Subject: Six-rotor spraying drone for orchards, 20 L

Hello,

We fly spraying contracts for fruit growers and sell aircraft to other contractors. Backpack spraying is slow and exposes the crew, so we want our own six-rotor spraying drone. We expect to build 60 a year. It is a mid-priced product: repair cost matters more to our buyers than looks.

It carries 20 L (20 kg) of spray and should weigh 25.1 kg with battery and empty tank. Fully loaded it should hover on no more than 6,100 W and stay up for 0.14 h. The frame must take 190 N of thrust from every rotor at once. We need at least 7 L/min through standard 110 degree flat-fan tips, over a swath of about 5 m. The tank has to come out by hand for rinsing, with no more than 0.5 L left in it after a run.

It must use the packs that we already charge: 12 cells, 44.4 V, 22 Ah, 6.15 kg, in a hard case 236 x 91 mm in plan, with a shrouded plug overhanging one long side and a groove in each end.

With its blades turning it must fit a landing circle of 3.3 m. It may stand at most 1 m high, and its nozzles must clear 200 mm of stubble. One person should be able to fold it for the truck without tools and without unplugging the arms.

It works in dust, spray and wash-down, so IP65. It has to follow sloping ground and detect obstacles ahead, and the pilot needs a picture from level to straight down.

Our suppliers are the usual ones for a small aircraft builder: machining, sheet metal, castings, extrusions, tube, composites, plastics moulding and printing, rubber, and electronics assembly.

Regards,
Head of operations

The designer's answer:

**What 20 litres asks of the rotors**

1. **Loads.** My mass estimate is 8.1 kg of arms, 3.6 of rotors, 0.6 of booms, 8.3 of frame, gear, pumps and avionics, 2.1 of tank and 6.15 of battery: about 28.8 kg. With 20 kg of spray, each rotor hovers at 48.8 x 9.81 / 6 = 80 N. The frame case is 190 N on all six.

2. **Propellers of 864 mm.** At 80 N the ideal power is 603 W per rotor. The budget gives 6,100 / 6 = 1,017 W, so propeller, motor and controller together must reach 59 %. A 762 mm propeller needs 684 W for the same thrust and loses. The closest motors stand 972 mm apart, which leaves 108 mm between tips.

3. **Direct-drive outrunners.** If motor and controller lose 15 %, hover takes 1,017 x 0.85 / 251 rad/s = 3.4 N m at about 2,400 rpm, against 4 rated. Scaled to 190 N it takes 8.2 N m, just over the 8 peak, so full thrust isn't shown. Unless the propeller's measured torque is lower, the motor needs a longer stator. I buy stator and magnet ring and build them into our own base and bell. Two sealed 6001 bearings carry the shaft.

**Where the tank goes**

4. **Two bodies with the tank between them.** A tank slung underneath, with the same 250 x 208 mm waist, would be 385 mm deep for 20 L. Only about 200 mm would remain below it, so it could not be drawn out on the ground. Instead it drops from above between two rails and rests on its ledge. The waist holds about 15 L, and the wider part up to the 20 L mark another 5. One corner is cut further than the others and meets a key, so the tank seats one way only.

5. **Rails of 30 x 50 x 1.5 mm aluminium box.** Three rotors at 190 N bend the middle by 190 x (2 x 0.545 + 0.975) = 392 N m. Shared by two rails of 3,156 mm³ section modulus, that is 62 MPa.

6. **Bodies as plate boxes.** A side arm brings 190 x 0.769 = 146 N m into its clamp. Two 1.5 mm aluminium plates, 51.5 mm apart between their middles, take this as 2.8 kN each. A printed nylon core keeps them apart. An all-nylon body would be far more flexible, and a cast one needs tooling that 60 a year won't repay.

**Arms that fold but do not flex**

7. **Carbon tube, 40 x 37 mm.** Where it leaves the hinge head, 669 mm from a side rotor, it sees 127 N m and 76 MPa. A 30 x 27 tube would see 139 MPa and bend 2.5 times as far.

8. **A union nut locks the hinge.** If the pin carried the 137 N m at the joint, its 12 mm bush would need a couple of 11 kN. The lock sleeve screws onto the root and pulls two butt faces together. Even alone it would see only 32 MPa at its thinnest ring. The pin just guides the fold.

9. **Tilted fold axes.** The front side arms rise as they fold back and the rear ones drop as they fold forward, so they pass each other. Rubber cords in clips hold them. The side arms stand 20 degrees off athwart, which brings their roots to the body corners; the motors sit at 32 degrees, close to a regular hexagon.

**Getting the liquid out**

10. **Four short booms under the side motors.** They carry eight 1 L/min tips, the outermost 2.09 m apart. One cross-boom of that length would need its own folds. Each boom hangs on a friction joint that gives way when a branch hits it.

11. **Two 5 L/min pumps.** One can't supply 7 L/min. The tank floor slopes 10 degrees to a gutter. With the outlet's mouth 5 mm above it, less than 0.1 L stays behind when the aircraft stands level.

**Power, leads and sensors**

12. **One pack in a drained rear bay.** Hover draws 6,100 / 44.4 = 137 A through a 200 A anti-spark socket, and 23 A through each motor's 45 A plug. A heavy-copper board in each body feeds three motors.

13. **Leads inside the arms.** At the hinge the two power leads lie along the pin, so both bend alike. The front board's pair runs close together in one rail, so that their fields largely cancel at the compass. The front spray hoses carry a level bow of slack for the fold.

14. **Sensors.** Two radars hang from the landing-gear crossbar and support tube. The camera tilts from 0 to 90 degrees. Its 80 g or so, 43 mm from the axis, needs 0.034 N m, against 0.1 rated.

15. **Landing gear.** Splayed 25 mm carbon legs widen the stance from 304 mm at the rails to 576 mm at the skids. Sleeves through the leg sockets take the screws' clamp load off the nylon.

**Making 60 a year**

- Body cores, covers, clips, tees and boom joints: nylon powder printing, which needs no tools and allows ribs, bosses and bores in one piece. Seats get 0.3 mm of play.
- Plates, lids and gaskets: laser-cut. Pump and meter brackets are also bent.
- Hinges, motor parts and root clamps: turned and milled aluminium, with a stainless steel motor shaft.
- Motor clamps: sawn from an extrusion, then bored and milled.
- Rails: sawn from box section and drilled. Skids: bent from aluminium tube.
- Tank: rotationally moulded HDPE, the cheapest tooling for a hollow part this size. Its threaded necks are turned and spin-welded on.
- Lamp lenses: injection moulded, as each aircraft takes six.
- Bought: carbon tube, blades, pumps, nozzles, controllers, sensors, battery and standard fasteners.

**Assembly and service**

1. Bond the bottom plates, cores and top plates round the rails, with the root clamps inside, then rivet them.
2. Fit the boards through the top hatches, then the clips and landing gear.
3. Build each arm with its motor, push it into its clamp, key it and tighten the bolts.
4. Fit booms, camera, meter and pumps, then the avionics and battery socket.
5. Close the covers on their gaskets with screws from below.
6. Fit the propellers and lower in the tank. The battery goes in last, so that no one handles blades on live motors.

An arm comes out after the pack is lifted and its cover is off (for a rear arm the front cover too, as its signal lead plugs in there), its leads and any spray hose are unplugged and five screws are released. The tank lifts out once its hose and level-switch lead are uncoupled.

**Check against the brief**

The model that follows doesn't have the weight saving asked for below, which holds up its release unless the buyer accepts 28.8 kg. The radio stop's test and the radars' mounts hold it up too.

- 20 L payload: met; the mark is at 20 L.
- 25.1 kg empty: **missed**, at about 28.8 kg. The metal hinges and plate boxes are the price of stiff folding arms. Saving 3.7 kg means working out arms and bodies afresh, probably in moulded carbon, which costs more to repair; will the buyer accept 28.8 kg instead?
- 6,100 W and 0.14 h: to be tested. It uses 854 of the pack's 977 Wh.
- 190 N on every rotor: met by calculation in tubes (76 MPa of some 500), sleeves (32 of 240) and rails (62 of 170, and nominally no more in the net sections at their holes); joints and body to be load-tested.
- 7 L/min: not shown. The tips' ratings add up to 8 and the pumps' to 10, but the pumps' flow at the tips' pressure has to be read from their curve.
- 5 m swath: to be tested in the rotor wash.
- Tank out by hand: met, once its hose and lead are uncoupled; its 250 mm waist passes between rails 262 mm apart.
- 0.5 L residue: met standing level, below 0.1 L. After a run it also depends on tilt and on when the pumps draw air, so it is to be measured.
- Customer's pack: met in plan as drawn, with 0.5 mm of play on each side. A printed bay can lose most of that, and the brief doesn't place the plug or the grooves, so the fit has to be checked on the customer's packs.
- 3.3 m circle: met, at 2.92 m.
- 1 m height: met, at 903 mm over the cap.
- 200 mm under the nozzles: met, at 265 mm. The height radar hangs lower, at 105 mm, and the forward one at 131 mm, and both will touch tall stubble. They need mounts above 200 mm, which aren't in the model yet.
- Folding without tools or unplugging: met in geometry. With the pack out, blades are laid in line and booms swung aside first, and the rear side arms go before the front ones. The hoses' tight bend in the fold is to be tested.
- IP65: to be tested. Cooling air passes through the motors, so their windings need a sealing coat, still to be specified.
- Camera range: met, at 0 to 90 degrees. Terrain following and obstacle detection: to be tested.
- Mid-range cost and repair cost: not costed; the aircraft and its spare arms have to be priced before release.

Other weak spots: one pack and one socket carry the whole aircraft, and there is no wired emergency stop. The crew disarms the motors, then unlatches and lifts the pack. If disarming failed, they would reach past turning blades, so a separate radio stop with its own hand transmitter sits on the flight controller. All six signal leads run through it, and the speed controllers are set to stop when it cuts them. It acts only on its own coded command, not on a lost link, so the crew tries it before each day's flying. It has to be tested against false trips, which would drop the aircraft. As a dead pack or socket would too, the flight controller limits the aircraft to 6 m above ground and 5 m/s and holds it inside a fence. From there it falls for 1.1 s and travels 5.5 m, slides about 3 m and reaches 1.5 m from its middle: 10 m. Doubled for slope, wind and position error, the fence stands 20 m clear of people, the crew included; rows near people may go unsprayed, which the buyer has still to be asked about.

design.py (build123d, millimetres) builds the pieces and their assembly, and ends with product, the parts list, where each made piece names the folder of its shop programs. Its other words: bodies: what moves as one, the first standing still; joins: how the copies of a body hold; joints: a tree, each at 0 in the pose drawn; stops: copies that meet at the end of a range; cables: drawn only; order: each copy with the way it comes from, and how far; show: about six seconds of the product at work; bends: pressed aside as the other moves; limbs: a latch, tab or flap that bends as part of its piece; carries: the load of its use; yearly: how many are made in a year; spec: the ratings, loads, sizes and flows of such a product; drives: what moves each axis; tools: tool points with their payload; balances: it walks, flies, swims or balances. Part 1 of 4:

FILE: design.py
"""Six-rotor agricultural sprayer with a 20 L drop-in tank. The nose points to -y."""
import math
from collections import defaultdict
from functools import cache

from build123d import *


# ---- Layout
ARM_Z = 615
SIDE_MOTOR, SIDE_ANGLE, SIDE_ARM = (872, 545), 20, 720
END_MOTOR, END_ARM = 975, 513
TUBE_D, TUBE_WALL = 40, 1.5  # roll-wrapped carbon tube 40 x 37
GLUE, PRINT_FIT = 0.1, 0.3  # play of a bonded seat in metal, and of any seat in a sintered piece

# ---- Arm hinge: x along the arm from the joint face, y toward the fold
KNUCKLE_D, LEAD_BORE, LEAD_FLARE = 49.4, 16, 1.5
PIN_D, PIN_OFFSET, PIN_SEAT, LUG_R, LUG_FILLET = 6, 17, 13, 7, 5
FOLD_MAX, FORK_GAP, TONGUE, FORK_DEPTH, REBATE_EDGE = 114, 14, 13.6, 9.5, 6
BUSH_D, BUSH_LENGTH, DOWEL_PRESS = 8, 12, 0.02  # the dowels' holes take the undersize reamer
# The lock's thread is trapezoidal, against field dust and crossed starts: the root's crest, the pitch line, depth, flank angle and play
LOCK_D, LOCK_LINE, LOCK_DEPTH, LOCK_FLANKS, LOCK_PLAY = 51.8, 50.8, 1.15, 30, 0.2
LOCK_PITCH, LOCK_TURNS, ROOT_THREAD, SLEEVE_THREAD = 2, 18, (-14, -2), (-12, 1)
LOCK_CHAMFER = 1.2  # at both ends of each thread, to below its floor, so that no turn runs out as a fin
RING_CORD, RING_GLAND, RING_GROOVE, LOCK_RING = 2, 1.6, 3, 49  # O-rings: cord, depth and width of their room, bore of the lock's
SOCKET_MOUTH, SPIGOT_D, ROOT_BORE, ROOT_FLOOR = -22, 39.96, 36, -12
SLEEVE_D, SLEEVE_NOSE, SLEEVE_END, SLEEVE_BORE, SLEEVE_BAND, SLEEVE_WAIST = 56, -18, 23, 49.8, 9, 53
NECK_D, HEAD_END, TUBE_START, TUBE_PIN, TUBE_PIN_D = 44, 51, 14, 32, 3
# The clamp that holds a root in the body: its outer face on a side and an end arm, and its sizes
GRIP_AT, GRIP_L, GRIP_W, GRIP_FLANGE, GRIP_WAIST = {"side": -49, "end": -34}, 46, 60, 8, 45
GRIP_KEY = GRIP_FLANGE / 2 - GRIP_L
GRIP_BOLTS = [(x, y) for x in (-GRIP_FLANGE / 2, GRIP_KEY) for y in (-24.5, 24.5)]
# y, z and diameter of each lead in the knuckle; the power leads lie along the pin, so that both bend alike
LANES, ARM_SEAL_T, BRAID_D = {"plus": (0, 3.5, 4.5), "minus": (0, -3.5, 4.5), "signal": (-5, 0, 2.5), "camera": (5, 0, 3)}, 3, 13

# ---- Propulsion unit: origin where the motor's axis meets the tube's, x outward
TUBE_END, TUBE_KEYS, TUBE_KEY_D = 24, (-4, 12), 3
CLAMP_X, CLAMP_R, CLAMP_TOP, CLAMP_SEAT = (-43, 54), 23, 22, 13
CLAMP_BORE, SLIT, LUG_Y, LUG_Z = 40.1, 3, 9, -34
SHOULDER_BORE, LENS_SEAT = 38.6, 47  # as extruded; it is left between the tube's end and the lens
PINCH_X, PINCH_Z = (-30, -6, 20), -28
LUG_MID = (SLIT / 2 + LUG_Y) / 2
LEAD_HOLE_X, LEAD_HOLE_D, DRAIN_X, DRAIN_D = 35, 20, 42, 6
CASE_X, CASE_W, CASE_Z, CASE_STEP, CASE_WALL, CASE_ROOF = (-83, 49), 56, (23, 48), (-55, 58), 1.6, 2.5
CASE_SCREWS = [(x, y) for x in (-20, 28) for y in (-24.5, 24.5)]
BASE_SCREWS = [(x, y) for x in (-17, 17) for y in (-15, 15)]
PHASE_HOLE, PHASE_D, PHASE_LEAD, PHASE_R, SHAFT_HOLE = (-35, 0), 14, 4.5, 3.2, 24
BASE_D, BASE_Z, BASE_RIM, BASE_VENTS, VENT_W = 92, CASE_Z[1], 55, 12, 10
TOWER_D, TOWER_TOP, STATOR_Z = 36, 79, 59
BEARING_D, BEARING_W, BEARING_Z, SHAFT_D = 28, 8, (48, 69), 12
BEARING_PRESS, SHAFT_PRESS, SHAFT_SLIP, SHAFT_END = 0.02, 0.03, 0.01, 48.5  # the shaft ends inside the lower bearing
BELL_D, BAND_Z, BAND_BORE, BELL_TOP, BELL_ROOF, BOSS_D = 104, (56, 79), 97, 85.5, 83, 42
COOL_R, COOL_D, COOL_N = 35, 12, 6
HUB_Z, HUB_T, HUB_BLOCK, PILOT_D, TOP_PLATE_T = 94, 4, (29, 30), 16, 3
HUB_SCREWS = [(x, y) for x in (-11, 11) for y in (-11, 11)]
PIVOT_X, BLADE_ROOT_R, BLADE_T, NYLON_T, PROP_D, BLADE_SWING = 28, 13.2, 7, 1.6, 864, 91.3
HUB_TOP = HUB_Z + HUB_T + BLADE_T + 2 * NYLON_T
BLADE_Z = HUB_TOP - NYLON_T - BLADE_T / 2
# distance from the pivot, chord, thickness, pitch angle
BLADE_ROWS = [(20, 26, 6.6, 0), (50, 38, 7, 10), (95, 62, 6.5, 18), (140, 70, 6, 16), (220, 62, 5, 11),
              (310, 48, 3.6, 8), (375, 33, 2.6, 6.5), (PROP_D / 2 - PIVOT_X, 15, 1.4, 6)]
LENS_D, LENS_X, LENS_TIP, LENS_SCREW, LAMP_D, LAMP_T = 44, CLAMP_X[1] + 1, 76, CLAMP_X[1] - 3, 34, 1.6

# ---- Spray boom, in the propulsion unit's frame
BOOM_X, BOOM_PIVOT, FORK_PLATE, BOOM_SCREWS = 20, -51, 4, (4, 36)
SPRING_H = 0.7
STEM_D, STEM_Z, Y_Z, BRANCH_D, THIN_WALL = 18, (-72, -232), -239, 14, 1
BRANCH_DROP, BRANCH_SPAN, NOZZLE_X, EYE_H, FITTING_H = 11.5, (15, 150), 165, 14, 15
BRANCH_SOCKET = 33
NOZZLE_Z = Y_Z - NOZZLE_X * math.tan(math.radians(BRANCH_DROP))
TEE_X, TEE_FACE, TEE_EAR = 12, 11, 15
TIE_AT, HOSE_DROP, STEM_TIE = (205, 500), 29, -108
HOSE_BOW = (125, 50)  # a front hose's slack for the fold lies level: ahead of its tee, and ahead of its arm
RTK_AT, RTK_SEAT = 172, 33
TILT_Z, CAMERA_Z, CAMERA_D, CAMERA_X, BEZEL_R, BEZEL_T = -59, -102, 62, (7, 47), 33.5, 1.5
CAMERA_LEAD = (27, CAMERA_Z + 10)
LUG_FACE, HORN_FACE, TILT_ARM_T = 4.4, 14.5, 5
SERVO_SCREWS = [(BOOM_X, LUG_FACE + 2, TILT_Z + z) for z in (-8.4, 19.4)]
HORN_SCREWS = [(BOOM_X + x, HORN_FACE, TILT_Z) for x in (-6, 6)]

# ---- Bodies and covers: origin in the middle of the arm plane, y toward the body's own end
BODY_W, BODY_START, SEAL_START, BODY_CORNER, BODY_NOSE = 164, 115, 170, (155, 322), (37, 435)
BODY_FRONT = [(BODY_W, 270), BODY_CORNER, BODY_NOSE]
# Each body is a box: two aluminium plates, bonded on a nylon core and riveted to the rails, with the arms' clamps bolted between them
CORE_Z, PLATE_T, BODY_WALL, RIM_W, SOCKET_D = 25, 1.5, 2, 6, 49
PLATE_BREAK = 0.3  # the plates' cut edges are broken so far on both faces, and drawn square
BODY_Z = (-CORE_Z - PLATE_T, CORE_Z + PLATE_T)
FLANGE_W, FLANGE_T, RIB_TOP, WEB_Y, WEB_W, SHELF_Y, TAB_X = 8, 1.5, -19, 258, 60, 148, 128
HATCH, LEAD_HATCH = [(80, 266), (80, 350), (58, 374)], [(76, 182), (76, 220)]  # openings in the top plates
BAY, BAY_TOP, BAY_FLARE, PLUG_BAY = (118.5, 121.5, 213.5), 80, 4, (50, 256)
BAY_NOTCH = (BAY[0] + BODY_WALL + BAY_FLARE + 0.5, BAY[2] + BODY_WALL + BAY_FLARE + 0.5)
CATCH_W, CATCH_T, CATCH_BASE, CATCH_Z, CATCH_BITE, CATCH_OPEN = 36, 3, 8, 86, 3.5, 5
RAIL_X, RAIL_W, RAIL_H, RAIL_WALL, RAIL_END = 146, 30, 2 * CORE_Z, 1.5, 222
RAIL_BOLTS, RAIL_RIVETS, RIVET_D, RIVET_NUTS, NUT_FLANGE = (128, 158), (143, 186, 212), 4, {4: 6, 5: 7}, 0.5
RAIL_PLAY, PLATE_PLAY = 0.1, 0.2  # of rivets and rivet nuts in the drilled and the laser-cut holes, which they fill as they are set
CATCH_Y = sum(RAIL_BOLTS) / 2
COVER_WALL, COVER_GAP, COVER_SEAT, COVER_HEM, LEDGE_Z = 1.7, 1.8, BODY_Z[1] + 2, -23, 49
SEAL_T, POST_D, STOP_D = 3, 13, 7  # the posts stop the foam at two thirds of its thickness
# The covers' screw posts on one side: x, y and the way that a web runs from each to the wall
POST_WEBS = {"front": [(122, 181, 270), (145, 318, 20), (60, 398, 45)], "rear": [(66, 227.5, 270), (154, 243, 0), (60, 398, 45)]}
COVER_POSTS = {end: [(s * x, y) for x, y, _ in half for s in (-1, 1)] for end, half in POST_WEBS.items()}
COVER_WEB, BULKHEAD_WEB = (16, 2), (40, SEAL_START + RIM_W, 270)  # a web's length and thickness; two more brace the canopy's bulkhead
COVER_HOLE, POST_BORE = 3.6, 4  # for the covers' M3 screws: ISO 273 coarse in the plates, wider in the cores for their shrinkage
CLIP_SCREWS, CLIP_FOOT = [(-113, 352), (-93, 371)], 12
CANOPY_TOP, HOOD_W, HOOD_START, NOSE_TOP, REAR_TOP = 130, 105, 216, (424, 75), 72
BOARD_Y, BOARD_Z, BOARD_SIZE, BOARD_T = 311, -17, (120, 90), 2
BOARD_HOLES = [(x, y) for x in (-53, 53) for y in (-38, 38)]
# x, y and the way that each plug faces
POWER_PLUGS = {"right": (52, -16, 0), "left": (-52, -16, 180), "end": (0, 37, 90)}
SMALL_PLUGS = {"right": (35, -39, 270), "left": (-35, -39, 270), "module": (54, 12, 0)}
POLE, PLUG_PINS, SMALL_POLE, SMALL_PINS = 5.45, 11, 2.5, 7  # pins of XT90 and XT30: half their pitch, and their place behind its middle
TERMINAL_X, TERMINAL_Y, TERMINAL_HOLE, TERMINAL_H, LUG_T, LUG_END = 12, -28, 8.4, 8, 2, 24
LAMP_LEAD = 8
STANDOFF_H, DECK_T, STAND_H = 6, 2, 30
DECK_Z, DECK_POSTS = CORE_Z + STANDOFF_H, [(s * 93, y) for y in (188, 322) for s in (-1, 1)]
GROMMETS, GROMMET_D = [(-34, 194), (34, 194)], 22
GROMMET_LEADS = [(6.3 * math.cos(math.radians(a)), 6.3 * math.sin(math.radians(a))) for a in range(54, 360, 72)]  # round the pump's lead
SOCKET_Y, SOCKET_SCREW, SOCKET_LEAD, SOCKET_H, SOCKET_PORT = 237.5, 32, 12, 28, 14
SOCKET_RIB, SOCKET_COLLAR = 6, 16  # each of the socket's posts stands on a rib from the bay to the cross web, with a collar under the top plate
SOCKET_BODY, SHROUD_PLAY, SHROUD_WALL, SHROUD_Z = (25, 11), 1, 1.5, COVER_SEAT + 5  # half the socket's body in plan, and the battery's shroud over it

# ---- Tank, in the aircraft's frame
TANK_W, TANK_DEPTH, TANK_WALL, TANK_R, TANK_BLEND, NECK_R = 178, 108, 3, 9, 3, 6
BUFFER, BUFFER_AT, BUFFER_GAP = (30, 20, 8), (70, 40), 6  # the foam takes up the moulding's scatter
WAIST_DEPTH, WAIST_CORNER, KEY_CORNER, WAIST_TAPER = 104, 30, 50, 0.5  # one rear corner is cut further, so that the tank goes in one way only
TANK_WAIST, GUIDE_FACE = RAIL_X - RAIL_W / 2 - BUFFER_GAP, WAIST_DEPTH + BUFFER_GAP
TANK_FLOOR, TANK_LEDGE, TANK_SHOULDER, TANK_TOP = 312, 644, 810, 845
GUTTER, FLOOR_SLOPE, FULL_MARK = (36, 24), 10, 717  # the floor falls to a gutter; the mark stands at 20 L
BEAD_X, BEAD_R, BEAD_DEPTH, BEAD_Z = 45, 12, 3, (348, 620)
HANDLE = [(-165, 785), (-165, 822), (-119, 898), (64, 898), (82, 866), (108, 866), (108, 785)]
HANDLE_HOLE, HANDLE_T = [(-130, 826), (-85, 871), (48, 871), (69, 826)], 36
FILLER_AT, FILLER_TILT, FILLER_D, FILLER_H, FILLER_BORE, CAP_D, CAP_H = (141, 0, 851), 30, 104, 20, 78, 126, 27
CAP_PITCH, DRAIN_PITCH = 4, 3
DRAIN_AT, DRAIN_NECK, DRAIN_H, DRAIN_BORE, DRAIN_CAP = -80, 36, 27, 14, 46
DRAIN_END = TANK_FLOOR - DRAIN_H
OUTLET_AT, SWITCH_AT, OUTLET_D = 10, -36, 20
BUSH_FLANGE, BUSH_BORE, STEM_R, OUTLET_DROP = 2, 14, 7.3, 12

# ---- Pumps
PUMP_X, PUMP_Y, PUMP_Z, PUMP_BACK, BARB_Z = 82, -222, 470, 42, -23
METER_AT = (50, -272)
BRACKET_W, BRACKET_T, BRACKET_FLANGE, WINDOW_R = 72, 2, 30, 5
BRACKET_HOLES = [(x, z) for x in (-28, 28) for z in (-53, -98)]
BRACKET_SCREWS = [(-20, 20), (20, 20)]
BRACKETS = [(-PUMP_X, PUMP_Y + PUMP_BACK), (PUMP_X, PUMP_Y + PUMP_BACK), METER_AT]
HANGER_Y, HANGER_SCREWS, SPLIT_AT = -202, [(-10, -118), (10, -118)], (112, -275, -37)

# ---- Landing gear
LEG_TOP, SPLAY, RAKE = (152, 190, ARM_Z + BODY_Z[0]), 13.5, 21.7
LEG_D, BAR_D, GEAR_WALL = 25, 20, 1
SKID_WALL, SKID_R, FOAM_D, FOAM_RUN = 1.2, 80, 42, (18, 58)
LEG_START, LEG_END, SOCKET_END, TEE_SPAN, BAR_AT = 14, 437, 100, (392, 482), 444
SLEEVE_OD, BAR_SOCKET, BAR_GAP, BAR_BOLT, BAR_GRIP, FOOT_T = 32, 58, 22, 42, 24, 8
SOCKET_SCREWS, LEG_TIES = (66, 90), (225, 360)
LEG_PINS, SKID_PIN, GEAR_PIN_D = (32, 427), 450, 3  # flush pins through the unslit parts of sockets and tees
PINCH_GRIP, PINCH_SLIT, HOOK_Y, CLIP_W, CLIP_R, CLIP_MOUTH = 12, 2.5, 101, 20, 25, 40.6
CORD_D, CORDS, CLIP_AT = 6, [(-10, 20.5), (-10, -20.5)], {"side": 550, "end": 120}
COLLAR_SPAN, COLLAR_SCREW, AERIAL_D, AERIAL_L, AERIAL_SEAT = (136, 196), 174, 7, 70, 18
AERIAL = Pos(6, -17, 142) * Rot(0, 68, 0)  # in the leg's frame
RADAR_Y, RADAR_DROP, ALTIMETER_Y, ALTIMETER_DROP = 30, 24, 15, 40
LEG_DIR = Vector(math.cos(math.radians(RAKE)) * math.sin(math.radians(SPLAY)), math.sin(math.radians(RAKE)),
                 -math.cos(math.radians(RAKE)) * math.cos(math.radians(SPLAY)))
LEG_CORNER = (LEG_TOP[2] - FOAM_D / 2) / -LEG_DIR.Z
SKID_BEND = 90 + RAKE
SKID_TANGENT = SKID_R * math.tan(math.radians(SKID_BEND / 2))
SKID_LEG = LEG_CORNER - SKID_TANGENT - LEG_END
SKID_HALF = LEG_TOP[1] + LEG_CORNER * LEG_DIR.Y - SKID_TANGENT
BAR_POINT = Vector(LEG_TOP) + LEG_DIR * BAR_AT

SIDE_HINGE = (SIDE_MOTOR[0] - SIDE_ARM * math.cos(math.radians(SIDE_ANGLE)), SIDE_MOTOR[1] - SIDE_ARM * math.sin(math.radians(SIDE_ANGLE)))
END_HINGE = END_MOTOR - END_ARM
# hinge, heading, length, side it folds to, rise of the fold, fold angle, sense of the rotor, heading of the blades
ARMS = {
    "nose": ((0, -END_HINGE), 270, END_ARM, 1, 0, 112, 1, 74),
    "front right": ((SIDE_HINGE[0], -SIDE_HINGE[1]), -SIDE_ANGLE, SIDE_ARM, 1, 10, 110, -1, 90),
    "rear right": (SIDE_HINGE, SIDE_ANGLE, SIDE_ARM, -1, -16, 108.5, 1, 64),
    "tail": ((0, END_HINGE), 90, END_ARM, 1, -25, 112, -1, 174),
    "rear left": ((-SIDE_HINGE[0], SIDE_HINGE[1]), 180 - SIDE_ANGLE, SIDE_ARM, 1, -16, 108.5, 1, 152),
    "front left": ((-SIDE_HINGE[0], -SIDE_HINGE[1]), 180 + SIDE_ANGLE, SIDE_ARM, -1, 10, 110, -1, 25),
}
FRONT, REAR = Pos(0, 0, ARM_Z) * Rot(0, 0, 180), Pos(0, 0, ARM_Z)
BODY_ARMS = {"front": {"right": "front left", "left": "front right", "end": "nose"},
             "rear": {"right": "rear right", "left": "rear left", "end": "tail"}}
X, Y, Z, CUT = Vector(1, 0, 0), Vector(0, 1, 0), Vector(0, 0, 1), Mode.SUBTRACT


# ---- Frames
def point(frame, *xyz):
    return (frame * Pos(*xyz)).position


def way(frame, direction):
    return point(frame, *direction) - frame.position


def facing(at, direction, x_dir=None):
    return Plane(origin=at, z_dir=direction, x_dir=x_dir).location


def arm_kind(arm):
    return "side" if ARMS[arm][2] == SIDE_ARM else "end"


def arm_frame(arm):
    hinge, heading = ARMS[arm][:2]
    return Pos(*hinge, ARM_Z) * Rot(0, 0, heading)


def hinge_frame(arm):
    side, rise = ARMS[arm][3:5]
    return arm_frame(arm) * Rot(rise if side > 0 else 180 - rise, 0, 0)


def stowed_frame(arm):
    return hinge_frame(arm) * Pos(0, PIN_OFFSET, 0) * Rot(0, 0, ARMS[arm][5]) * Pos(0, -PIN_OFFSET, 0)


def grip_frame(arm):
    return arm_frame(arm) * Pos(GRIP_AT[arm_kind(arm)], 0, 0)


def clip_frame(arm):
    """Where the folded arm lies in its clip."""
    frame = stowed_frame(arm)
    return frame * Pos((HOOK_Y - frame.position.Y) / way(frame, X).Y if arm.startswith("front") else CLIP_AT[arm_kind(arm)], 0, 0)


def leg_frame(sx, sy):
    """z runs down the leg from its top, x toward the other side of the aircraft."""
    down = Vector(sx * LEG_DIR.X, sy * LEG_DIR.Y, LEG_DIR.Z)
    return facing((sx * LEG_TOP[0], sy * LEG_TOP[1], LEG_TOP[2]), down, X * -sx + down * (sx * down.X))


# ---- Features that many pieces share
def block(x0, x1, y0, y1, z0, z1, mode=Mode.ADD, r=0):
    with BuildSketch(Plane.XY.offset(z0), mode=Mode.PRIVATE) as plan:
        with Locations(((x0 + x1) / 2, (y0 + y1) / 2)):
            RectangleRounded(x1 - x0, y1 - y0, r) if r else Rectangle(x1 - x0, y1 - y0)
    extrude(plan.sketch, z1 - z0, dir=Z, mode=mode)


def rods(d, spots, direction, length):
    return [Solid.make_cylinder(d / 2, length, Plane(origin=spot, z_dir=direction)) for spot in spots]


def posts(d, spots, direction, length, mode=Mode.ADD):
    """Round bosses or holes that start at each spot."""
    add(rods(d, spots, direction, length), mode=mode)


def pair(x0, x1, y0, y1, z0, z1):
    """A block and its mirror image across x = 0."""
    return [Solid.make_box(x1 - x0, y1 - y0, z1 - z0, Plane((x, y0, z0))) for x in (x0, -x1)]


def at_z(spots, z):
    return [(x, y, z) for x, y in spots]


def turned(profile, axis=Axis.Z, mode=Mode.ADD):
    """Revolves (radius, place along the axis) corners."""
    with BuildSketch(Plane.XZ, mode=Mode.PRIVATE) as section:
        Polygon(*[(r, s) if axis.direction.Z else (s, r) for r, s in profile], align=None)
    revolve(section.sketch, axis, mode=mode)


def trim(at, outward, wall=0):
    """Cuts a facet through a point, or one wall inside it."""
    normal = Vector(outward).normalized()
    split(bisect_by=Plane(origin=Vector(at) - normal * wall, z_dir=normal), keep=Keep.BOTTOM)


def both_sides(half):
    return half + [(-x, y) for x, y in reversed(half)]


def outline(corners, grow=0, r=0):
    with BuildSketch() as plan:
        Polygon(*corners, align=None)
        if grow:
            offset(amount=grow, kind=Kind.INTERSECTION)
        if r:
            fillet(plan.vertices(), r)
    return plan.sketch


def slab(sketch, z0, z1, mode=Mode.ADD):
    extrude(Pos(0, 0, z0) * sketch, z1 - z0, dir=Z, mode=mode)


def ring(outside, bore, length, z0=0):
    with BuildPart() as piece:
        with BuildSketch(Plane.XY.offset(z0)):
            Circle(outside / 2)
            Circle(bore / 2, mode=CUT)
        extrude(amount=length)
    return piece.part


def pinch(frame, outside, z0, z1, *screw_z):
    """Lugs, slit and M4 holes of a clamp round the frame's z, on its +x side."""
    reach, first, span = outside / 2 + 4.5, screw_z[0], screw_z[-1] - screw_z[0]
    posts(11, [point(frame, reach, -PINCH_GRIP / 2, z) for z in screw_z], way(frame, Y), PINCH_GRIP)
    add(frame * Solid.make_box(6.5, PINCH_GRIP, span + 11, Plane((reach - 6.5, -PINCH_GRIP / 2, first - 5.5))))
    if span:
        add(frame * Solid.make_box(5.5, PINCH_GRIP, span, Plane((reach, -PINCH_GRIP / 2, first))))
    add(frame * Solid.make_box(reach + 6, PINCH_SLIT, z1 - z0, Plane((0, -PINCH_SLIT / 2, z0))), mode=CUT)
    posts(4.5, [point(frame, reach, -PINCH_GRIP, z) for z in screw_z], way(frame, Y), 2 * PINCH_GRIP, CUT)


def seat(d, at, direction, length):
    """A bore with a lead-in at its mouth."""
    posts(d, [at], direction, length, CUT)
    add(Solid.make_cone(d / 2 + 0.6, d / 2, 0.6, Plane(origin=at, z_dir=direction)), mode=CUT)


def capsule(r, start, end):
    """A rod with ball ends."""
    length = (end - start).length
    with BuildPart(mode=Mode.PRIVATE) as rod:
        with BuildSketch(Plane.XZ):
            SlotCenterPoint((0, length / 2), (0, length), 2 * r)
            split(bisect_by=Plane.YZ)
        revolve(axis=Axis.Z)
    return facing(start, end - start, X) * rod.part


def mirrored(shape):
    with BuildPart() as piece:
        add(mirror(shape, Plane.YZ, mode=Mode.PRIVATE))
    return piece.part


# ---- Tank
def tank_shape(wall):
    """The tank's outside, or the room one wall inside it; its edges are rounded by growing a smaller core."""
    r = TANK_R
    with BuildPart() as top:
        block(r - TANK_W, TANK_W - r, r - TANK_DEPTH, TANK_DEPTH - r, TANK_LEDGE + r, TANK_TOP - r)
        for s in (-1, 1):
            trim((s * TANK_W, -86, 0), (s, -1, 0), r)
            trim((s * TANK_W, 62, 0), (s * 46, 30, 0), r)
            trim((0, s * TANK_DEPTH, 824), (0, s * 21, 30), r)
        trim((-TANK_W, 0, TANK_SHOULDER), (-35, 0, 44), r)
        trim((TANK_W, 0, TANK_SHOULDER), (35, 0, 60), r)
        offset(amount=r - wall)
    taper, slope = math.tan(math.radians(WAIST_TAPER)), math.tan(math.radians(FLOOR_SLOPE))
    with BuildPart() as sump:
        block(-TANK_WAIST, TANK_WAIST, -WAIST_DEPTH, WAIST_DEPTH, TANK_FLOOR + r, TANK_LEDGE + 30)
        for s in (-1, 1):
            trim((s * TANK_WAIST, 0, ARM_Z), (s, 0, -taper), r)
            trim((0, s * WAIST_DEPTH, ARM_Z), (0, s, -taper), r)
            trim((0, s * GUTTER[1], TANK_FLOOR), (0, s * slope, -1), r)
            for sy in (-1, 1):
                trim((s * TANK_WAIST, sy * (WAIST_DEPTH - (KEY_CORNER if s == sy == 1 else WAIST_CORNER)), ARM_Z), (s, sy, -taper), r)
        trim((GUTTER[0], 0, TANK_FLOOR), (slope, 0, -1), r)
        offset(amount=r - wall)
    with BuildPart() as handle:
        extrude(Plane.XZ * outline(HANDLE, -wall), HANDLE_T / 2 - wall, both=True)
        extrude(Plane.XZ * outline(HANDLE_HOLE, wall, 4 + wall), HANDLE_T, both=True, mode=CUT)
        fillet(handle.edges().filter_by(Axis.Y).group_by(Axis.Z)[-1], 14 - wall)
        fillet(handle.edges().filter_by(Axis.Y).sort_by_distance((HANDLE[1][0], 0, HANDLE[1][1]))[0], 14 - wall)
        fillet(handle.edges().filter_by(Axis.Y).sort_by_distance((HANDLE[4][0], 0, HANDLE[4][1]))[0], 4 + wall)
        fillet([e for f in handle.faces().filter_by(Axis.Y) for e in f.edges() if e.bounding_box().max.Z > HANDLE[0][1] + 10], 7 - wall)
    with BuildPart() as boss:
        posts(FILLER_D - 2 * wall, [point(FILLER, 0, 0, -40)], way(FILLER, Z), 40 - wall)
        fillet(boss.faces().sort_by(Axis(FILLER.position, way(FILLER, Z)))[-1].edges(), NECK_R - wall)
    with BuildPart() as tank:
        add(top.part)
        for branch in (sump.part, boss.part, handle.part):
            add(branch)
            skin = branch.shell()
            fillet([e for e in tank.edges(Select.NEW) if skin.distance_to(e @ 0.5) < 0.01], TANK_BLEND + wall)
        # raised panel on the front face
        panel = [(-146, 664), (146, 664), (146, 786), (88, 812), (-88, 812), (-146, 786)]
        loft([Plane.XZ.offset(TANK_DEPTH - 1 - wall) * outline(panel, 2 - wall / 4, 10),
              Plane.XZ.offset(TANK_DEPTH + 3 - wall) * outline(panel, -6 - wall / 4, 6)], ruled=True)
        # beads that stiffen the waist's wide walls
        for sx in (-1, 1):
            for sy in (-1, 1):
                ends = [Vector(sx * BEAD_X, sy * (WAIST_DEPTH + taper * (z - ARM_Z) + BEAD_R - BEAD_DEPTH), z) for z in BEAD_Z]
                add(capsule(BEAD_R + wall, *ends), mode=CUT)
        if not wall:
            add(capsule(1.5, *(Vector(TANK_W - 0.8, y, FULL_MARK) for y in (-40, 40))))
    return tank.part


FILLER, DRAIN = Pos(*FILLER_AT) * Rot(0, FILLER_TILT, 0), Pos(DRAIN_AT, 0, TANK_FLOOR) * Rot(180, 0, 0)


def make_tank():
    with BuildPart() as piece:
        add(tank_shape(0))
        add(tank_shape(TANK_WALL), mode=CUT)
        posts(FILLER_BORE, [point(FILLER, 0, 0, -6)], way(FILLER, Z), 10, CUT)
        posts(OUTLET_D, [(x, 0, TANK_FLOOR - 1) for x in (DRAIN_AT, SWITCH_AT, OUTLET_AT)], Z, 6, CUT)
    return piece.part


# Both necks are spin-welded into the tank
FILLER_OUTSIDE = [(FILLER_D / 2 - 1.5, FILLER_H), (FILLER_D / 2, FILLER_H - 1.5), (FILLER_D / 2, 0)]
BASKET_SEAT = 4
FILLER_INSIDE = [(45, FILLER_H), (45, BASKET_SEAT), (FILLER_BORE / 2 - 3, BASKET_SEAT), (FILLER_BORE / 2 - 3, -TANK_WALL)]
DRAIN_OUTSIDE = [(DRAIN_NECK / 2 - 1.5, DRAIN_H), (DRAIN_NECK / 2, DRAIN_H - 1.5), (DRAIN_NECK / 2, 8), (15.8, 8), (15.8, 3), (22, 3), (22, 0)]


def weld_spigot(hole):
    return [(hole / 2 - 0.6, -TANK_WALL), (hole / 2 - 0.1, 0.5 - TANK_WALL), (hole / 2 - 0.1, 0)]


def make_filler_neck():
    with BuildPart() as piece:
        turned(FILLER_OUTSIDE + weld_spigot(FILLER_BORE)[::-1] + FILLER_INSIDE[::-1])
    return piece.part


def make_drain_neck():
    with BuildPart() as piece:
        turned(DRAIN_OUTSIDE + weld_spigot(OUTLET_D)[::-1] + [(DRAIN_BORE / 2, -TANK_WALL), (DRAIN_BORE / 2, DRAIN_H)])
    return piece.part


CAP_DEPTH, CAP_THREAD, FLUTE_D, FLUTE_DEPTH, VENT_D = FILLER_H + 1.6, FILLER_H - 6, 8, 2, 6
# thread, outside, flutes, and the corners of the crown from the axis outward
CAPS = {"tank": (FILLER_D, CAP_D, 24, [(12, CAP_H + 2), (13, CAP_H + 1), (13, CAP_H - 2), (CAP_D / 2 - 2, CAP_H - 2), (CAP_D / 2, CAP_H - 4)]),
        "drain": (DRAIN_NECK, DRAIN_CAP, 10, [(DRAIN_CAP / 2 - 1.5, CAP_H - 2), (DRAIN_CAP / 2, CAP_H - 3.5)])}


def screw_cap(kind):
    """The gasket lies in the thread's relief."""
    bore, outside, flutes, crown = CAPS[kind]
    r = bore / 2
    with BuildPart() as piece:
        turned([(0, crown[0][1]), *crown, (outside / 2, 0), (r + 0.5, 0), (r, 0.5), (r, CAP_THREAD), (r + 0.5, CAP_THREAD), (r + 0.5, CAP_DEPTH), (0, CAP_DEPTH)])
        with BuildSketch():
            with PolarLocations((outside + FLUTE_D) / 2 - FLUTE_DEPTH, flutes):
                Circle(FLUTE_D / 2)
        extrude(amount=CAP_H, mode=CUT)
    return piece.part


def make_tank_cap():
    with BuildPart() as piece:
        add(screw_cap("tank"))
        posts(VENT_D, [(0, 0, 0)], Z, CAP_H + 3, CUT)
    return piece.part


def make_drain_cap():
    return screw_cap("drain")


def make_cap_gasket():
    return ring(FILLER_D + 1.1, 86, 2)


def make_drain_gasket():
    return ring(DRAIN_NECK, DRAIN_BORE, 2)


def make_tank_pad():
    with BuildPart() as piece:
        block(-12, 12, -70, 70, 0, TANK_LEDGE - ARM_Z - RAIL_H / 2, r=3)
    return piece.part


def make_tank_key():
    """Bonded to the right rail, it stands in the tank's larger cut corner."""
    reach, face = TANK_WAIST + WAIST_DEPTH - KEY_CORNER + BUFFER_GAP, RAIL_X - RAIL_W / 2
    with BuildPart() as piece:
        with BuildSketch():
            Polygon((face, 68), (face, 112), (face - 4, 112), (100, reach - 100), (reach - 68, 68), align=None)
            offset(amount=-2.5, mode=CUT)
        extrude(amount=CORE_Z - 5, both=True)
    return piece.part


def make_tank_buffer():
    length, width, height = BUFFER
    with BuildPart() as piece:
        with BuildSketch(Plane.YZ):
            with BuildLine():
                ThreePointArc((-width / 2, 0), (0, height), (width / 2, 0))
                Line((width / 2, 0), (-width / 2, 0))
            make_face()
        extrude(amount=length / 2, both=True)
    return piece.part


# ---- Bodies and covers
BODY_PLAN = both_sides([(BODY_W, BODY_START), *BODY_FRONT])
SEALS = {"front": both_sides([(BODY_W, SEAL_START), *BODY_FRONT]),
         "rear": both_sides([PLUG_BAY, (PLUG_BAY[0], BAY_NOTCH[1] + 4), (BAY_NOTCH[0] + 4, BAY_NOTCH[1] + 4), (BAY_NOTCH[0] + 4, SEAL_START),
                             (BODY_W, SEAL_START), *BODY_FRONT])}
BAY_PLAN = both_sides([BAY[:2], (BAY[0], BAY[2])])
BOARD_POSTS = [(x, BOARD_Y + y) for x, y in BOARD_HOLES]
PUMP_FEET, METER_FEET = ([(-bx - x, -by - y) for bx, by in brackets for x, y in BRACKET_SCREWS] for brackets in (BRACKETS[:2], BRACKETS[2:]))
SOCKET_POSTS = [(s * SOCKET_SCREW, SOCKET_Y) for s in (-1, 1)]
LEG_NUTS, RIVETS = ([(s * RAIL_X, y) for s in (-1, 1) for y in row] for row in (RAIL_BOLTS, RAIL_RIVETS))
CATCH_NUTS = [(RAIL_X, y) for y in RAIL_BOLTS]


def body_frame(end):
    return FRONT if end == "front" else REAR


def grips(end):
    """The frames of a body's three root clamps, in its own frame."""
    return {socket: body_frame(end).inverse() * grip_frame(arm) for socket, arm in BODY_ARMS[end].items()}


def core_plan(end, width):
    """The core's walls as strips of one width: the outside, a cross web, and a web on each side of each clamp."""
    plan = both_sides([(BODY_W, SEAL_START if end == "front" else BAY[1] - BODY_WALL), *BODY_FRONT])
    with BuildSketch() as walls:
        add(outline(plan, 0, 4))
        add(outline(plan, -width, 2), mode=CUT)
        with Locations((0, WEB_Y)):
            Rectangle(2 * WEB_W, width)
        for socket, frame in grips(end).items():
            for s in (-1, 1):
                length = 24 if (socket, s) in (("right", -1), ("left", 1)) else GRIP_L  # short where the leads leave the rail
                with Locations(frame * Pos(-length, s * (GRIP_W / 2 + PRINT_FIT + width / 2))):
                    Rectangle(length + 30, width, align=(Align.MIN, Align.CENTER))
        add(outline(plan, 0, 4), mode=Mode.INTERSECT)
    return walls.sketch


def bay_shape(wall):
    """The battery's bay with its flared mouth, or the room in it."""
    with BuildPart() as bay:
        slab(outline(BAY_PLAN, wall, 2 + wall), -CORE_Z, BAY_TOP - 10)
        loft([Pos(0, 0, BAY_TOP - 10) * outline(BAY_PLAN, wall, 2 + wall), Pos(0, 0, BAY_TOP) * outline(BAY_PLAN, wall + BAY_FLARE, 2 + wall + BAY_FLARE)], ruled=True)
    return bay.part


def body(end):
    """The core: walls and webs that keep the plates apart and carry the shear, with flanges to bond them on."""
    bottom, top, wall = -CORE_Z, CORE_Z, BODY_WALL
    inner, outer, rail_end = RAIL_X - RAIL_W / 2 - PRINT_FIT, RAIL_X + RAIL_W / 2 + PRINT_FIT, RAIL_END + PRINT_FIT
    start = SEAL_START if end == "front" else BAY[1] - wall
    with BuildSketch() as ribs:
        with Locations(*[(x, start + 1) for x, y in BOARD_HOLES if y > 0]):
            Rectangle(wall, BODY_NOSE[1], align=(Align.CENTER, Align.MIN))
        add(outline(BODY_PLAN, -1, 6), mode=Mode.INTERSECT)
    bosses = pair(outer, BODY_W, BODY_START, rail_end + wall, bottom, top) + pair(inner - wall, BODY_W - 1, SEAL_START, rail_end + wall, bottom, top)
    bosses += rods(STOP_D, at_z(COVER_POSTS[end], bottom), Z, top - bottom) + rods(9, at_z(BOARD_POSTS, bottom), Z, BOARD_Z - bottom)
    bosses += rods(11, at_z(CLIP_SCREWS, bottom), Z, 10)
    holes = pair(inner, outer, BODY_START, rail_end, bottom, top) + pair(RAIL_X - 13, RAIL_X + 13, rail_end, rail_end + wall, -20, 20)
    holes += rods(POST_BORE, at_z(COVER_POSTS[end], bottom), Z, top - bottom) + rods(4, at_z(BOARD_POSTS, BOARD_Z), -Z, 6.8) + rods(5, at_z(CLIP_SCREWS, bottom), Z, 8.5)
    # hollow posts that carry the tank's buffers
    x0, x1 = BUFFER_AT[0] - BUFFER[0] / 2, BUFFER_AT[0] + BUFFER[0] / 2
    bosses += pair(x0, x1, GUIDE_FACE, start + 1, bottom, BUFFER[1] / 2 + 2)
    holes += pair(x0 + wall, x1 - wall, GUIDE_FACE + wall, start, bottom, top)
    for frame, arm in zip(grips(end).values(), BODY_ARMS[end].values()):
        mouth, inward = point(frame, SOCKET_MOUTH - GRIP_AT[arm_kind(arm)], 0, 0), way(frame, -X)
        bosses += rods(SOCKET_D, [mouth], inward, (mouth - frame.position).length - 4)
        holes += rods(TUBE_D + PRINT_FIT, [mouth], inward, (mouth - frame.position).length) + rods(TUBE_D + 2 * RING_GLAND, [mouth], inward, RING_GROOVE)
        holes += [Solid.make_cone(TUBE_D / 2 + RING_GLAND + 0.5, TUBE_D / 2 + RING_GLAND, 0.5, Plane(origin=mouth, z_dir=inward))]
        holes += [frame * Solid.make_box(GRIP_L + 2 * PRINT_FIT, GRIP_W + 2 * PRINT_FIT, top - bottom, Plane((-GRIP_L - PRINT_FIT, -GRIP_W / 2 - PRINT_FIT, bottom)))]
    if end == "front":
        x, y = min(METER_FEET)
        bosses += rods(11, at_z(METER_FEET, bottom), Z, 10) + [Solid.make_box(-x - WEB_W + 10, wall, RIB_TOP - bottom, Plane((x, y - wall / 2, bottom)))]
        holes += rods(5, at_z(METER_FEET, bottom), Z, 8.5)
    else:
        bosses += pair(0, inner, start, BAY_NOTCH[1] + FLANGE_W + 4, top - FLANGE_T, top) + pair(0, BAY[0] + FLANGE_W, start, BAY[2] + FLANGE_W + 4, bottom, bottom + FLANGE_T)
        bosses += [bay_shape(wall)] + rods(9, at_z(SOCKET_POSTS, COVER_SEAT), -Z, 11) + rods(SOCKET_COLLAR, at_z(SOCKET_POSTS, top), -Z, SOCKET_RIB)
        bosses += pair(SOCKET_SCREW - 2, SOCKET_SCREW + 2, BAY[2] + 1, WEB_Y, top - SOCKET_RIB, top)
        holes += [bay_shape(0)] + rods(5, at_z(SOCKET_POSTS, COVER_SEAT), -Z, 9.5) + rods(SOCKET_PORT, [(s * SOCKET_LEAD, SOCKET_Y, top) for s in (-1, 1)], -Z, FLANGE_T)
    with BuildPart() as piece:
        slab(core_plan(end, wall), bottom, top)
        add(pair(5, WEB_W - 12, WEB_Y - wall, WEB_Y + wall, RIB_TOP, -RIB_TOP), mode=CUT)
        for z in (bottom, top - FLANGE_T):
            slab(core_plan(end, FLANGE_W), z, z + FLANGE_T)
        slab(ribs.sketch, bottom, RIB_TOP)
        add(bosses)
        add(holes, mode=CUT)
        if end == "rear":
            block(-45, 45, BAY[2] - 1, BAY_NOTCH[1], COVER_SEAT + SOCKET_H - 2, BAY_TOP, CUT)  # for the battery's plug
            block(BAY[0] - 1, BAY_NOTCH[0], CATCH_Y - CATCH_W / 2 - 0.5, CATCH_Y + CATCH_W / 2 + 0.5, top, BAY_TOP, CUT)
    return piece.part


def make_front_body():
    return body("front")


def make_rear_body():
    return body("rear")


def plate_plan(end, top):
    """Tabs run back along the rails; the front bottom plate has a shelf for the pumps, the rear one carries the battery."""
    notch = {("front", True): (TAB_X, SEAL_START), ("front", False): (TAB_X, SHELF_Y), ("rear", True): BAY_NOTCH}.get((end, top))
    riveted = {RIVET_D: RIVETS}
    holes = {COVER_HOLE: COVER_POSTS[end], 4.2: [tuple(point(frame, x, y, 0))[:2] for frame in grips(end).values() for x, y in GRIP_BOLTS]}
    if top:
        holes[4.2] += [tuple(point(frame, GRIP_KEY, 0, 0))[:2] for frame in grips(end).values()] + (DECK_POSTS if end == "front" else [])
        if end == "rear":
            riveted[RIVET_NUTS[4]] = CATCH_NUTS
            holes |= {9.6: SOCKET_POSTS, SOCKET_PORT: [(s * SOCKET_LEAD, SOCKET_Y) for s in (-1, 1)]}
    else:
        riveted[RIVET_NUTS[5]] = LEG_NUTS
        holes[4.5] = CLIP_SCREWS + (METER_FEET if end == "front" else [])
        if end == "front":
            holes |= {5.4: PUMP_FEET, GROMMET_D: GROMMETS}
    with BuildSketch() as plan:
        add(outline(both_sides([notch, (notch[0], BODY_START), *BODY_PLAN[:4]]) if notch else BODY_PLAN, 0, 4))
        if top:
            for hatch in [HATCH] + [LEAD_HATCH] * (end == "front"):
                add(outline(both_sides(hatch), 0, 8), mode=CUT)
        elif end == "rear":
            add(outline(BAY_PLAN, -14, 10), mode=CUT)  # drains the battery's bay
        for d, spots in [*holes.items(), *((d + PLATE_PLAY, spots) for d, spots in riveted.items())]:
            with Locations(*spots):
                Circle(d / 2, mode=CUT)
    return plan.sketch


def body_plate(end, top):
    with BuildPart() as piece:
        slab(plate_plan(end, top), 0, PLATE_T)
    return piece.part


def make_front_bottom_plate():
    return body_plate("front", False)


def make_front_top_plate():
    return body_plate("front", True)


def make_rear_bottom_plate():
    return body_plate("rear", False)


def make_rear_top_plate():
    return body_plate("rear", True)


def make_root_clamp():
    """Four bolts through both plates close the slit; a fifth screw keys the root."""
    with BuildPart() as piece:
        for x in (-GRIP_L, -GRIP_FLANGE):
            block(x, x + GRIP_FLANGE, -GRIP_W / 2, GRIP_W / 2, -CORE_Z, CORE_Z)
        posts(GRIP_WAIST, [(0, 0, 0)], -X, GRIP_L)
        seat(TUBE_D, (0, 0, 0), -X, GRIP_L)
        block(-GRIP_L, 0, 0, GRIP_W / 2, -SLIT / 2, SLIT / 2, CUT)
        posts(4.2, at_z(GRIP_BOLTS, -CORE_Z), Z, 2 * CORE_Z, CUT)
        posts(4, [(GRIP_KEY, 0, 0)], Z, CORE_Z, CUT)
    return piece.part


CATCH_FACE, CATCH_ROOT = BAY[0] + 0.5, BODY_Z[1] + CATCH_BASE


def make_battery_catch():
    """A leaf whose hook drops into a groove in the pack's end once the plug is home; a thumb pushes it aside."""
    x, t, z, tip = CATCH_FACE, CATCH_T, CATCH_Z, BAY[0] - 0.5 - CATCH_BITE
    with BuildPart() as piece:
        with BuildSketch(Plane.XZ.offset(-CATCH_Y)) as leaf:
            Polygon((x, BODY_Z[1]), (x + 16, BODY_Z[1]), (x + 16, CATCH_ROOT), (x + t, CATCH_ROOT), (x + t, z + 12), (x + t + 13, z + 30), (x + 13, z + 32),
                    (x, z + 13), (x, z + 11), (tip, z + 1.5), (tip, z), (x, z), align=None)
            fillet([v for v in leaf.vertices() if abs(v.X - x - t) + abs(v.Y - CATCH_ROOT) < 0.01], 4)
        extrude(amount=CATCH_W / 2, both=True)
        block(x + 14, RAIL_X + 10, RAIL_BOLTS[0] - 7, RAIL_BOLTS[1] + 7, BODY_Z[1], CATCH_ROOT, r=4)
        posts(4.5, at_z(CATCH_NUTS, CATCH_ROOT), -Z, CATCH_BASE, CUT)
        posts(8, at_z(CATCH_NUTS, BODY_Z[1]), Z, 0.8, CUT)
        posts(9, [(RAIL_X, RAIL_RIVETS[0], BODY_Z[1])], Z, 1.8, CUT)
    return piece.part


def make_socket_gasket():
    with BuildPart() as piece:
        block(-40, 40, -11, 11, 0, SEAL_T, r=4)  # closed-cell foam, squeezed to 2 between the top plate and the socket
        posts(9.4, [(s * SOCKET_SCREW, 0, 0) for s in (-1, 1)], Z, SEAL_T, CUT)
        posts(SOCKET_PORT, [(s * SOCKET_LEAD, 0, 0) for s in (-1, 1)], Z, SEAL_T, CUT)
    return piece.part


def make_tee_mount():
    """Bonded under the front body; origin on the face for a hose tee's ear, at its screw."""
    top = BODY_Z[0] - SPLIT_AT[2]
    with BuildPart() as piece:
        block(-10, 0, -6, 6, -5, top)
        block(-22, 4, -10, 10, top - 2, top, r=3)
        posts(2.3, [(0, 0, 0)], -X, 10, CUT)
    return piece.part


def make_compass_stand():
    with BuildPart() as piece:  # lifts the compass off the power board's field
        turned([(6, 0), (17, 0), (17, 1.5), (7.5, 3), (7.5, STAND_H - 3), (20, STAND_H - 1.5), (20, STAND_H), (6, STAND_H)])
    return piece.part


COVER_GROW, COVER_R, HOOD_R = COVER_GAP + COVER_WALL, 6, 14
SLANT = Vector(BODY_NOSE[1] - BODY_CORNER[1], BODY_CORNER[0] - BODY_NOSE[0]).normalized()
COVER_SIDE, COVER_CORNER, COVER_NOSE = BODY_W + COVER_GROW, Vector(BODY_CORNER) + SLANT * COVER_GROW, BODY_NOSE[1] + COVER_GROW

def canopy_shape(wall):
    """A skirt, a bulkhead behind it and a faceted hood that slopes to the nose."""
    r, side = COVER_R, COVER_SIDE - 0.5
    with BuildPart() as skirt:
        slab(outline(SEALS["front"], COVER_GROW - r), COVER_HEM - 10, LEDGE_Z - r)
        offset(amount=r - wall)
    with BuildPart() as bulkhead:
        slab(outline(SEALS["front"], COVER_GROW - r - 0.5), LEDGE_Z - 12, CANOPY_TOP - r)
        for s in (-1, 1):
            trim((s * side, 0, LEDGE_Z - 3), (s * 82, 0, 9), r)
            trim((s * side, 236, LEDGE_Z), (s * 79, 52, 40), r)
        trim((0, 262, LEDGE_Z), (0, 79, 48), r)
        offset(amount=r - wall)
    r = HOOD_R
    with BuildPart() as hood:
        slab(outline(SEALS["front"], COVER_GROW - r - 0.5), LEDGE_Z - 14, CANOPY_TOP - 0.5 - r)
        trim((0, SEAL_START + 15, 0), -Y, r)
        trim((0, HOOD_START, CANOPY_TOP), (0, CANOPY_TOP - NOSE_TOP[1], NOSE_TOP[0] - HOOD_START), r)
        trim((0, COVER_NOSE - 0.5, LEDGE_Z + 2), (0, NOSE_TOP[1] - LEDGE_Z, COVER_NOSE - NOSE_TOP[0]), r)
        for s in (-1, 1):
            trim((s * HOOD_W, 0, CANOPY_TOP), (s * 79, 0, 4), r)
            trim((s * HOOD_W, HOOD_START + 4, CANOPY_TOP - 1), (s * 0.45, 0.43, 1), r)
            trim((s * (COVER_CORNER.X - 0.7), COVER_CORNER.Y, LEDGE_Z - 3), (s * SLANT.X, SLANT.Y, 0.12), r)
        offset(amount=r - wall)
    with BuildPart() as shape:
        add([skirt.part, bulkhead.part, hood.part])
    return shape.part


def rear_cover_shape(wall):
    """A low hood round the battery."""
    r, notch = COVER_R, (PLUG_BAY[0] - COVER_GROW, PLUG_BAY[1] - COVER_GROW)
    with BuildPart() as shape:
        slab(outline(SEALS["front"], COVER_GROW - r), COVER_HEM - 10, REAR_TOP - r)
        for s in (-1, 1):
            trim((s * COVER_SIDE, 0, LEDGE_Z + 3), (s, 0, 0.9), r)
            trim((s * COVER_CORNER.X, COVER_CORNER.Y, LEDGE_Z + 4), (s * SLANT.X, SLANT.Y, 0.9), r)
        trim((0, COVER_NOSE, LEDGE_Z + 3), (0, 1, 2.5), r)
        offset(amount=r - wall)
        slab(outline(both_sides([(BAY_NOTCH[0] + 0.5, 0), (BAY_NOTCH[0] + 0.5, BAY_NOTCH[1] + 0.5), (notch[0], BAY_NOTCH[1] + 0.5), notch]), wall), -50, 100, CUT)
    return shape.part


def gasket_plan(end, grow, hole):
    with BuildSketch() as plan:
        add(outline(SEALS[end], grow, 4))
        add(outline(SEALS[end], -RIM_W, 3), mode=CUT)
        with Locations(*COVER_POSTS[end]):
            Circle(POST_D / 2)
            Circle(hole / 2, mode=CUT)
    return plan.sketch


def cover(end, shape):
    """A ledge presses on the gasket; webs up to the roof carry the screws' pull into the walls."""
    into = body_frame(end).inverse()
    with BuildSketch() as webs:
        with Locations(*[Pos(x, y) * Rot(0, 0, heading) for x, y, heading in POST_WEBS[end] + [BULKHEAD_WEB] * (end == "front")]):
            Rectangle(*COVER_WEB, align=(Align.MIN, Align.CENTER))
        mirror(about=Plane.YZ)
    with BuildPart() as room:
        add(shape(COVER_WALL))
        slab(webs.sketch, COVER_SEAT, CANOPY_TOP, CUT)
    with BuildPart() as piece:
        add(shape(0))
        add(room.part, mode=CUT)
        trim((0, 0, COVER_HEM), -Z)
        slab(outline(BODY_PLAN, COVER_GAP - 0.4), COVER_HEM, COVER_SEAT, CUT)
        slab(gasket_plan(end, COVER_GAP + 0.6, 1), COVER_SEAT, COVER_SEAT + COVER_WALL)
        posts(POST_D - 1, at_z(COVER_POSTS[end], COVER_SEAT), Z, 8.5)
        posts(STOP_D, at_z(COVER_POSTS[end], COVER_SEAT), -Z, COVER_SEAT - BODY_Z[1])
        posts(4, at_z(COVER_POSTS[end], BODY_Z[1]), Z, 8.5, CUT)
        with BuildSketch(Plane.YZ, mode=Mode.PRIVATE) as arch:
            Circle(SOCKET_D / 2 + 1.5)
            Rectangle(SOCKET_D + 3, 40, align=(Align.CENTER, Align.MAX))
        for arm in BODY_ARMS[end].values():
            frame = into * arm_frame(arm)
            extrude(frame * arch.sketch, -GRIP_AT["side"], dir=way(frame, -X), mode=CUT)
        if end == "rear":
            block(-55, 55, BODY_NOSE[1] - 12, COVER_NOSE + 1, COVER_HEM, 12, CUT)  # room for the folded tail arm's sleeve
    return piece.part


def make_canopy():
    return cover("front", canopy_shape)


def make_rear_cover():
    return cover("rear", rear_cover_shape)


def cover_gasket(end):
    with BuildPart() as piece:
        slab(gasket_plan(end, 0, STOP_D + 0.4), 0, SEAL_T)
    return piece.part


def make_front_gasket():
    return cover_gasket("front")


def make_rear_gasket():
    return cover_gasket("rear")


HOOK_SCREWS, HOOK_BASE = [(HOOK_Y, z) for z in (-14, 14)], 12


def rail_holes(side):
    """Diameter, place and inward way of each hole."""
    holes = [(RIVET_D, Vector(0, s * y, up * CORE_Z), Z * -up) for s in (-1, 1) for y in RAIL_RIVETS for up in (-1, 1)]
    holes += [(RIVET_NUTS[5], Vector(0, s * y, -CORE_Z), Z) for s in (-1, 1) for y in RAIL_BOLTS]
    holes += [(RIVET_NUTS[4], Vector(side * RAIL_W / 2, y, z), X * -side) for y, z in HOOK_SCREWS]
    holes += [(RIVET_NUTS[4], Vector(0, y, CORE_Z), -Z) for _, y in CATCH_NUTS if side > 0]
    return [(d + RAIL_PLAY, spot, inward) for d, spot, inward in holes]


def rail(side):
    with BuildPart() as piece:
        with BuildSketch(Plane.XZ):
            RectangleRounded(RAIL_W, RAIL_H, 2)
            RectangleRounded(RAIL_W - 2 * RAIL_WALL, RAIL_H - 2 * RAIL_WALL, 2 - RAIL_WALL, mode=CUT)
        extrude(amount=RAIL_END, both=True)
        add([rod for d, spot, inward in rail_holes(side) for rod in rods(d, [spot], inward, 3)], mode=CUT)
    return piece.part


def make_right_rail():
    return rail(1)


def make_left_rail():
    return rail(-1)


CRUSH_D, CRUSH_BORE, CRUSH_FLANGE, CRUSH_T, CRUSH_L = 8, 5.3, 14, 1.5, FOOT_T - NUT_FLANGE
CRUSH_OUTSIDE = [(CRUSH_D / 2 - 0.4, -CRUSH_L), (CRUSH_D / 2, 0.4 - CRUSH_L), (CRUSH_D / 2, 0), (CRUSH_FLANGE / 2, 0), (CRUSH_FLANGE / 2, CRUSH_T)]


def make_crush_sleeve():
    """Stands on a rivet nut and takes the screw's clamp off the leg socket's nylon."""
    with BuildPart() as piece:
        turned(CRUSH_OUTSIDE + [(CRUSH_BORE / 2, CRUSH_T), (CRUSH_BORE / 2, -CRUSH_L)])
    return piece.part


def deck_plan():
    with BuildSketch() as plan:
        add(outline(both_sides([(100, 180), (100, 330), (60, 376)]), 0, 6))
        with Locations((-64, 290), (64, 290)):
            RectangleRounded(40, 76, 6, mode=CUT)
        with Locations(*GROMMETS):
            Circle(GROMMET_D / 2 - 2, mode=CUT)
        with Locations(*DECK_POSTS):
            Circle(1.7, mode=CUT)
    return plan.sketch


def make_controller_plate():
    with BuildPart() as piece:
        slab(deck_plan(), 0, DECK_T)
    return piece.part


def make_power_board():
    with BuildPart() as piece:
        block(-BOARD_SIZE[0] / 2, BOARD_SIZE[0] / 2, -BOARD_SIZE[1] / 2, BOARD_SIZE[1] / 2, 0, BOARD_T)
        posts(3.2, at_z(BOARD_HOLES, 0), Z, BOARD_T, CUT)
        posts(TERMINAL_HOLE, [(s * TERMINAL_X, TERMINAL_Y, 0) for s in (-1, 1)], Z, BOARD_T, CUT)
        posts(3.8, [point(Pos(x, y) * Rot(0, 0, a), -PLUG_PINS, s * POLE, 0) for x, y, a in POWER_PLUGS.values() for s in (-1, 1)], Z, BOARD_T, CUT)
        posts(1.7, [point(Pos(x, y) * Rot(0, 0, a), -SMALL_PINS, s * SMALL_POLE, 0) for x, y, a in SMALL_PLUGS.values() for s in (-1, 1)], Z, BOARD_T, CUT)
    return piece.part


def clip(frame):
    """A C round the frame's x, open toward its -y, with flared lips; the arm snaps past a rubber cord in each jaw."""
    with BuildSketch(Plane.YZ, mode=Mode.PRIVATE) as jaws:
        Circle(CLIP_R)
        for s in (-1, 1):
            Polygon((5, s * 24.4), (-4, s * 27.5), (-20, s * 27.5), (-21, s * 24), (-13, s * CLIP_MOUTH / 2), (5, s * CLIP_MOUTH / 2), align=None)
        Polygon((-0.3, -CLIP_MOUTH / 2), (-13, -CLIP_MOUTH / 2), (-21, -24), (-40, 0), (-21, 24), (-13, CLIP_MOUTH / 2), (-0.3, CLIP_MOUTH / 2), align=None, mode=CUT)
    extrude(frame * jaws.sketch, CLIP_W / 2, dir=way(frame, X), both=True)
    posts(CLIP_MOUTH, [point(frame, -CLIP_W, (TUBE_D - CLIP_MOUTH) / 2, 0)], way(frame, X), 2 * CLIP_W, CUT)
    posts(CORD_D, [point(frame, -CLIP_W, y, z) for y, z in CORDS], way(frame, X), 2 * CLIP_W, CUT)


def make_right_hook():
    frame, face = REAR.inverse() * clip_frame("front right"), RAIL_X + RAIL_W / 2
    x, z = frame.position.X, frame.position.Z
    with BuildPart() as piece:
        with BuildSketch(Plane.XZ.offset(-HOOK_Y), mode=Mode.PRIVATE) as post:
            Polygon((face, -21), (face + HOOK_BASE, -21), (face + HOOK_BASE, 23), (x - 16, z - 19), (x - 19, z + 12), (face + 22, z - 12), (face + 18, 34), (face, 26), align=None)
        extrude(post.sketch, CLIP_W / 2 - 2, both=True)
        clip(frame)
        posts(4.5, [(face, y, z) for y, z in HOOK_SCREWS], X, HOOK_BASE, CUT)
        posts(8, [(face, y, z) for y, z in HOOK_SCREWS], X, 0.8, CUT)
    return piece.part


def make_clip_cord():
    with BuildPart() as piece:
        posts(CORD_D, [(0, 0, -CLIP_W / 2)], Z, CLIP_W)
    return piece.part


def make_left_hook():
    return mirrored(make_right_hook())


def end_clip(end):
    """Reaches out from under a body to its folded end arm."""
    frame, top = body_frame(end).inverse() * clip_frame(BODY_ARMS[end]["end"]), BODY_Z[0]
    back, (first, second) = point(frame, 0, CLIP_R + 2, 0), (Vector(spot) for spot in CLIP_SCREWS)
    knee, foot = Vector(back.X, back.Y), (first + second) / 2
    with BuildPart() as piece:
        with BuildSketch(Plane.XY.offset(top)):
            SlotCenterPoint(foot, first, 13)
            SlotCenterPoint((foot + knee) / 2, knee, 14)
        extrude(amount=-CLIP_FOOT)
        low, high = min(back.Z - 6, top - CLIP_FOOT), max(back.Z + 6, top)
        posts(14, [knee + Z * low], Z, high - low)
        clip(frame)
        posts(4.5, at_z(CLIP_SCREWS, top), -Z, CLIP_FOOT, CUT)
    return piece.part


def make_nose_clip():
    return end_clip("front")


def make_tail_clip():
    return end_clip("rear")


# ---- Arm hinges and tubes
def knuckle_waste():
    """What is milled from a hinge root, seen along the pin: butt face, lug and the relief that ends the fold."""
    slope = math.tan(math.radians(FOLD_MAX / 2))
    with BuildSketch() as waste:
        Polygon((0, -32), (20, -32), (20, 32), (-(32 - PIN_OFFSET) * slope, 32), (0, PIN_OFFSET), align=None)
        with Locations((0, PIN_OFFSET)):
            Circle(LUG_R, mode=CUT)
        fillet([v for v in waste.vertices() if abs(math.hypot(v.X, v.Y - PIN_OFFSET) - LUG_R) < 0.01 and v.X < 0.01], LUG_FILLET)
    return waste.sketch


def rebate_plan():
    with BuildSketch() as plan:
        with Locations((FORK_DEPTH, REBATE_EDGE)):
            RectangleRounded(30, 34, LUG_FILLET, align=(Align.MAX, Align.MIN))
    return plan.sketch


# The sleeve is a union nut: it screws onto the root, and its cone draws the head's collar along until the butt faces are pressed together.
# An O-ring in the thread's relief seals it and keeps it from turning back
NOSE_X, CONE_END, RING_X = LUG_R + 0.5, TUBE_START + (KNUCKLE_D - NECK_D) / 2, ROOT_THREAD[0] - RING_GROOVE
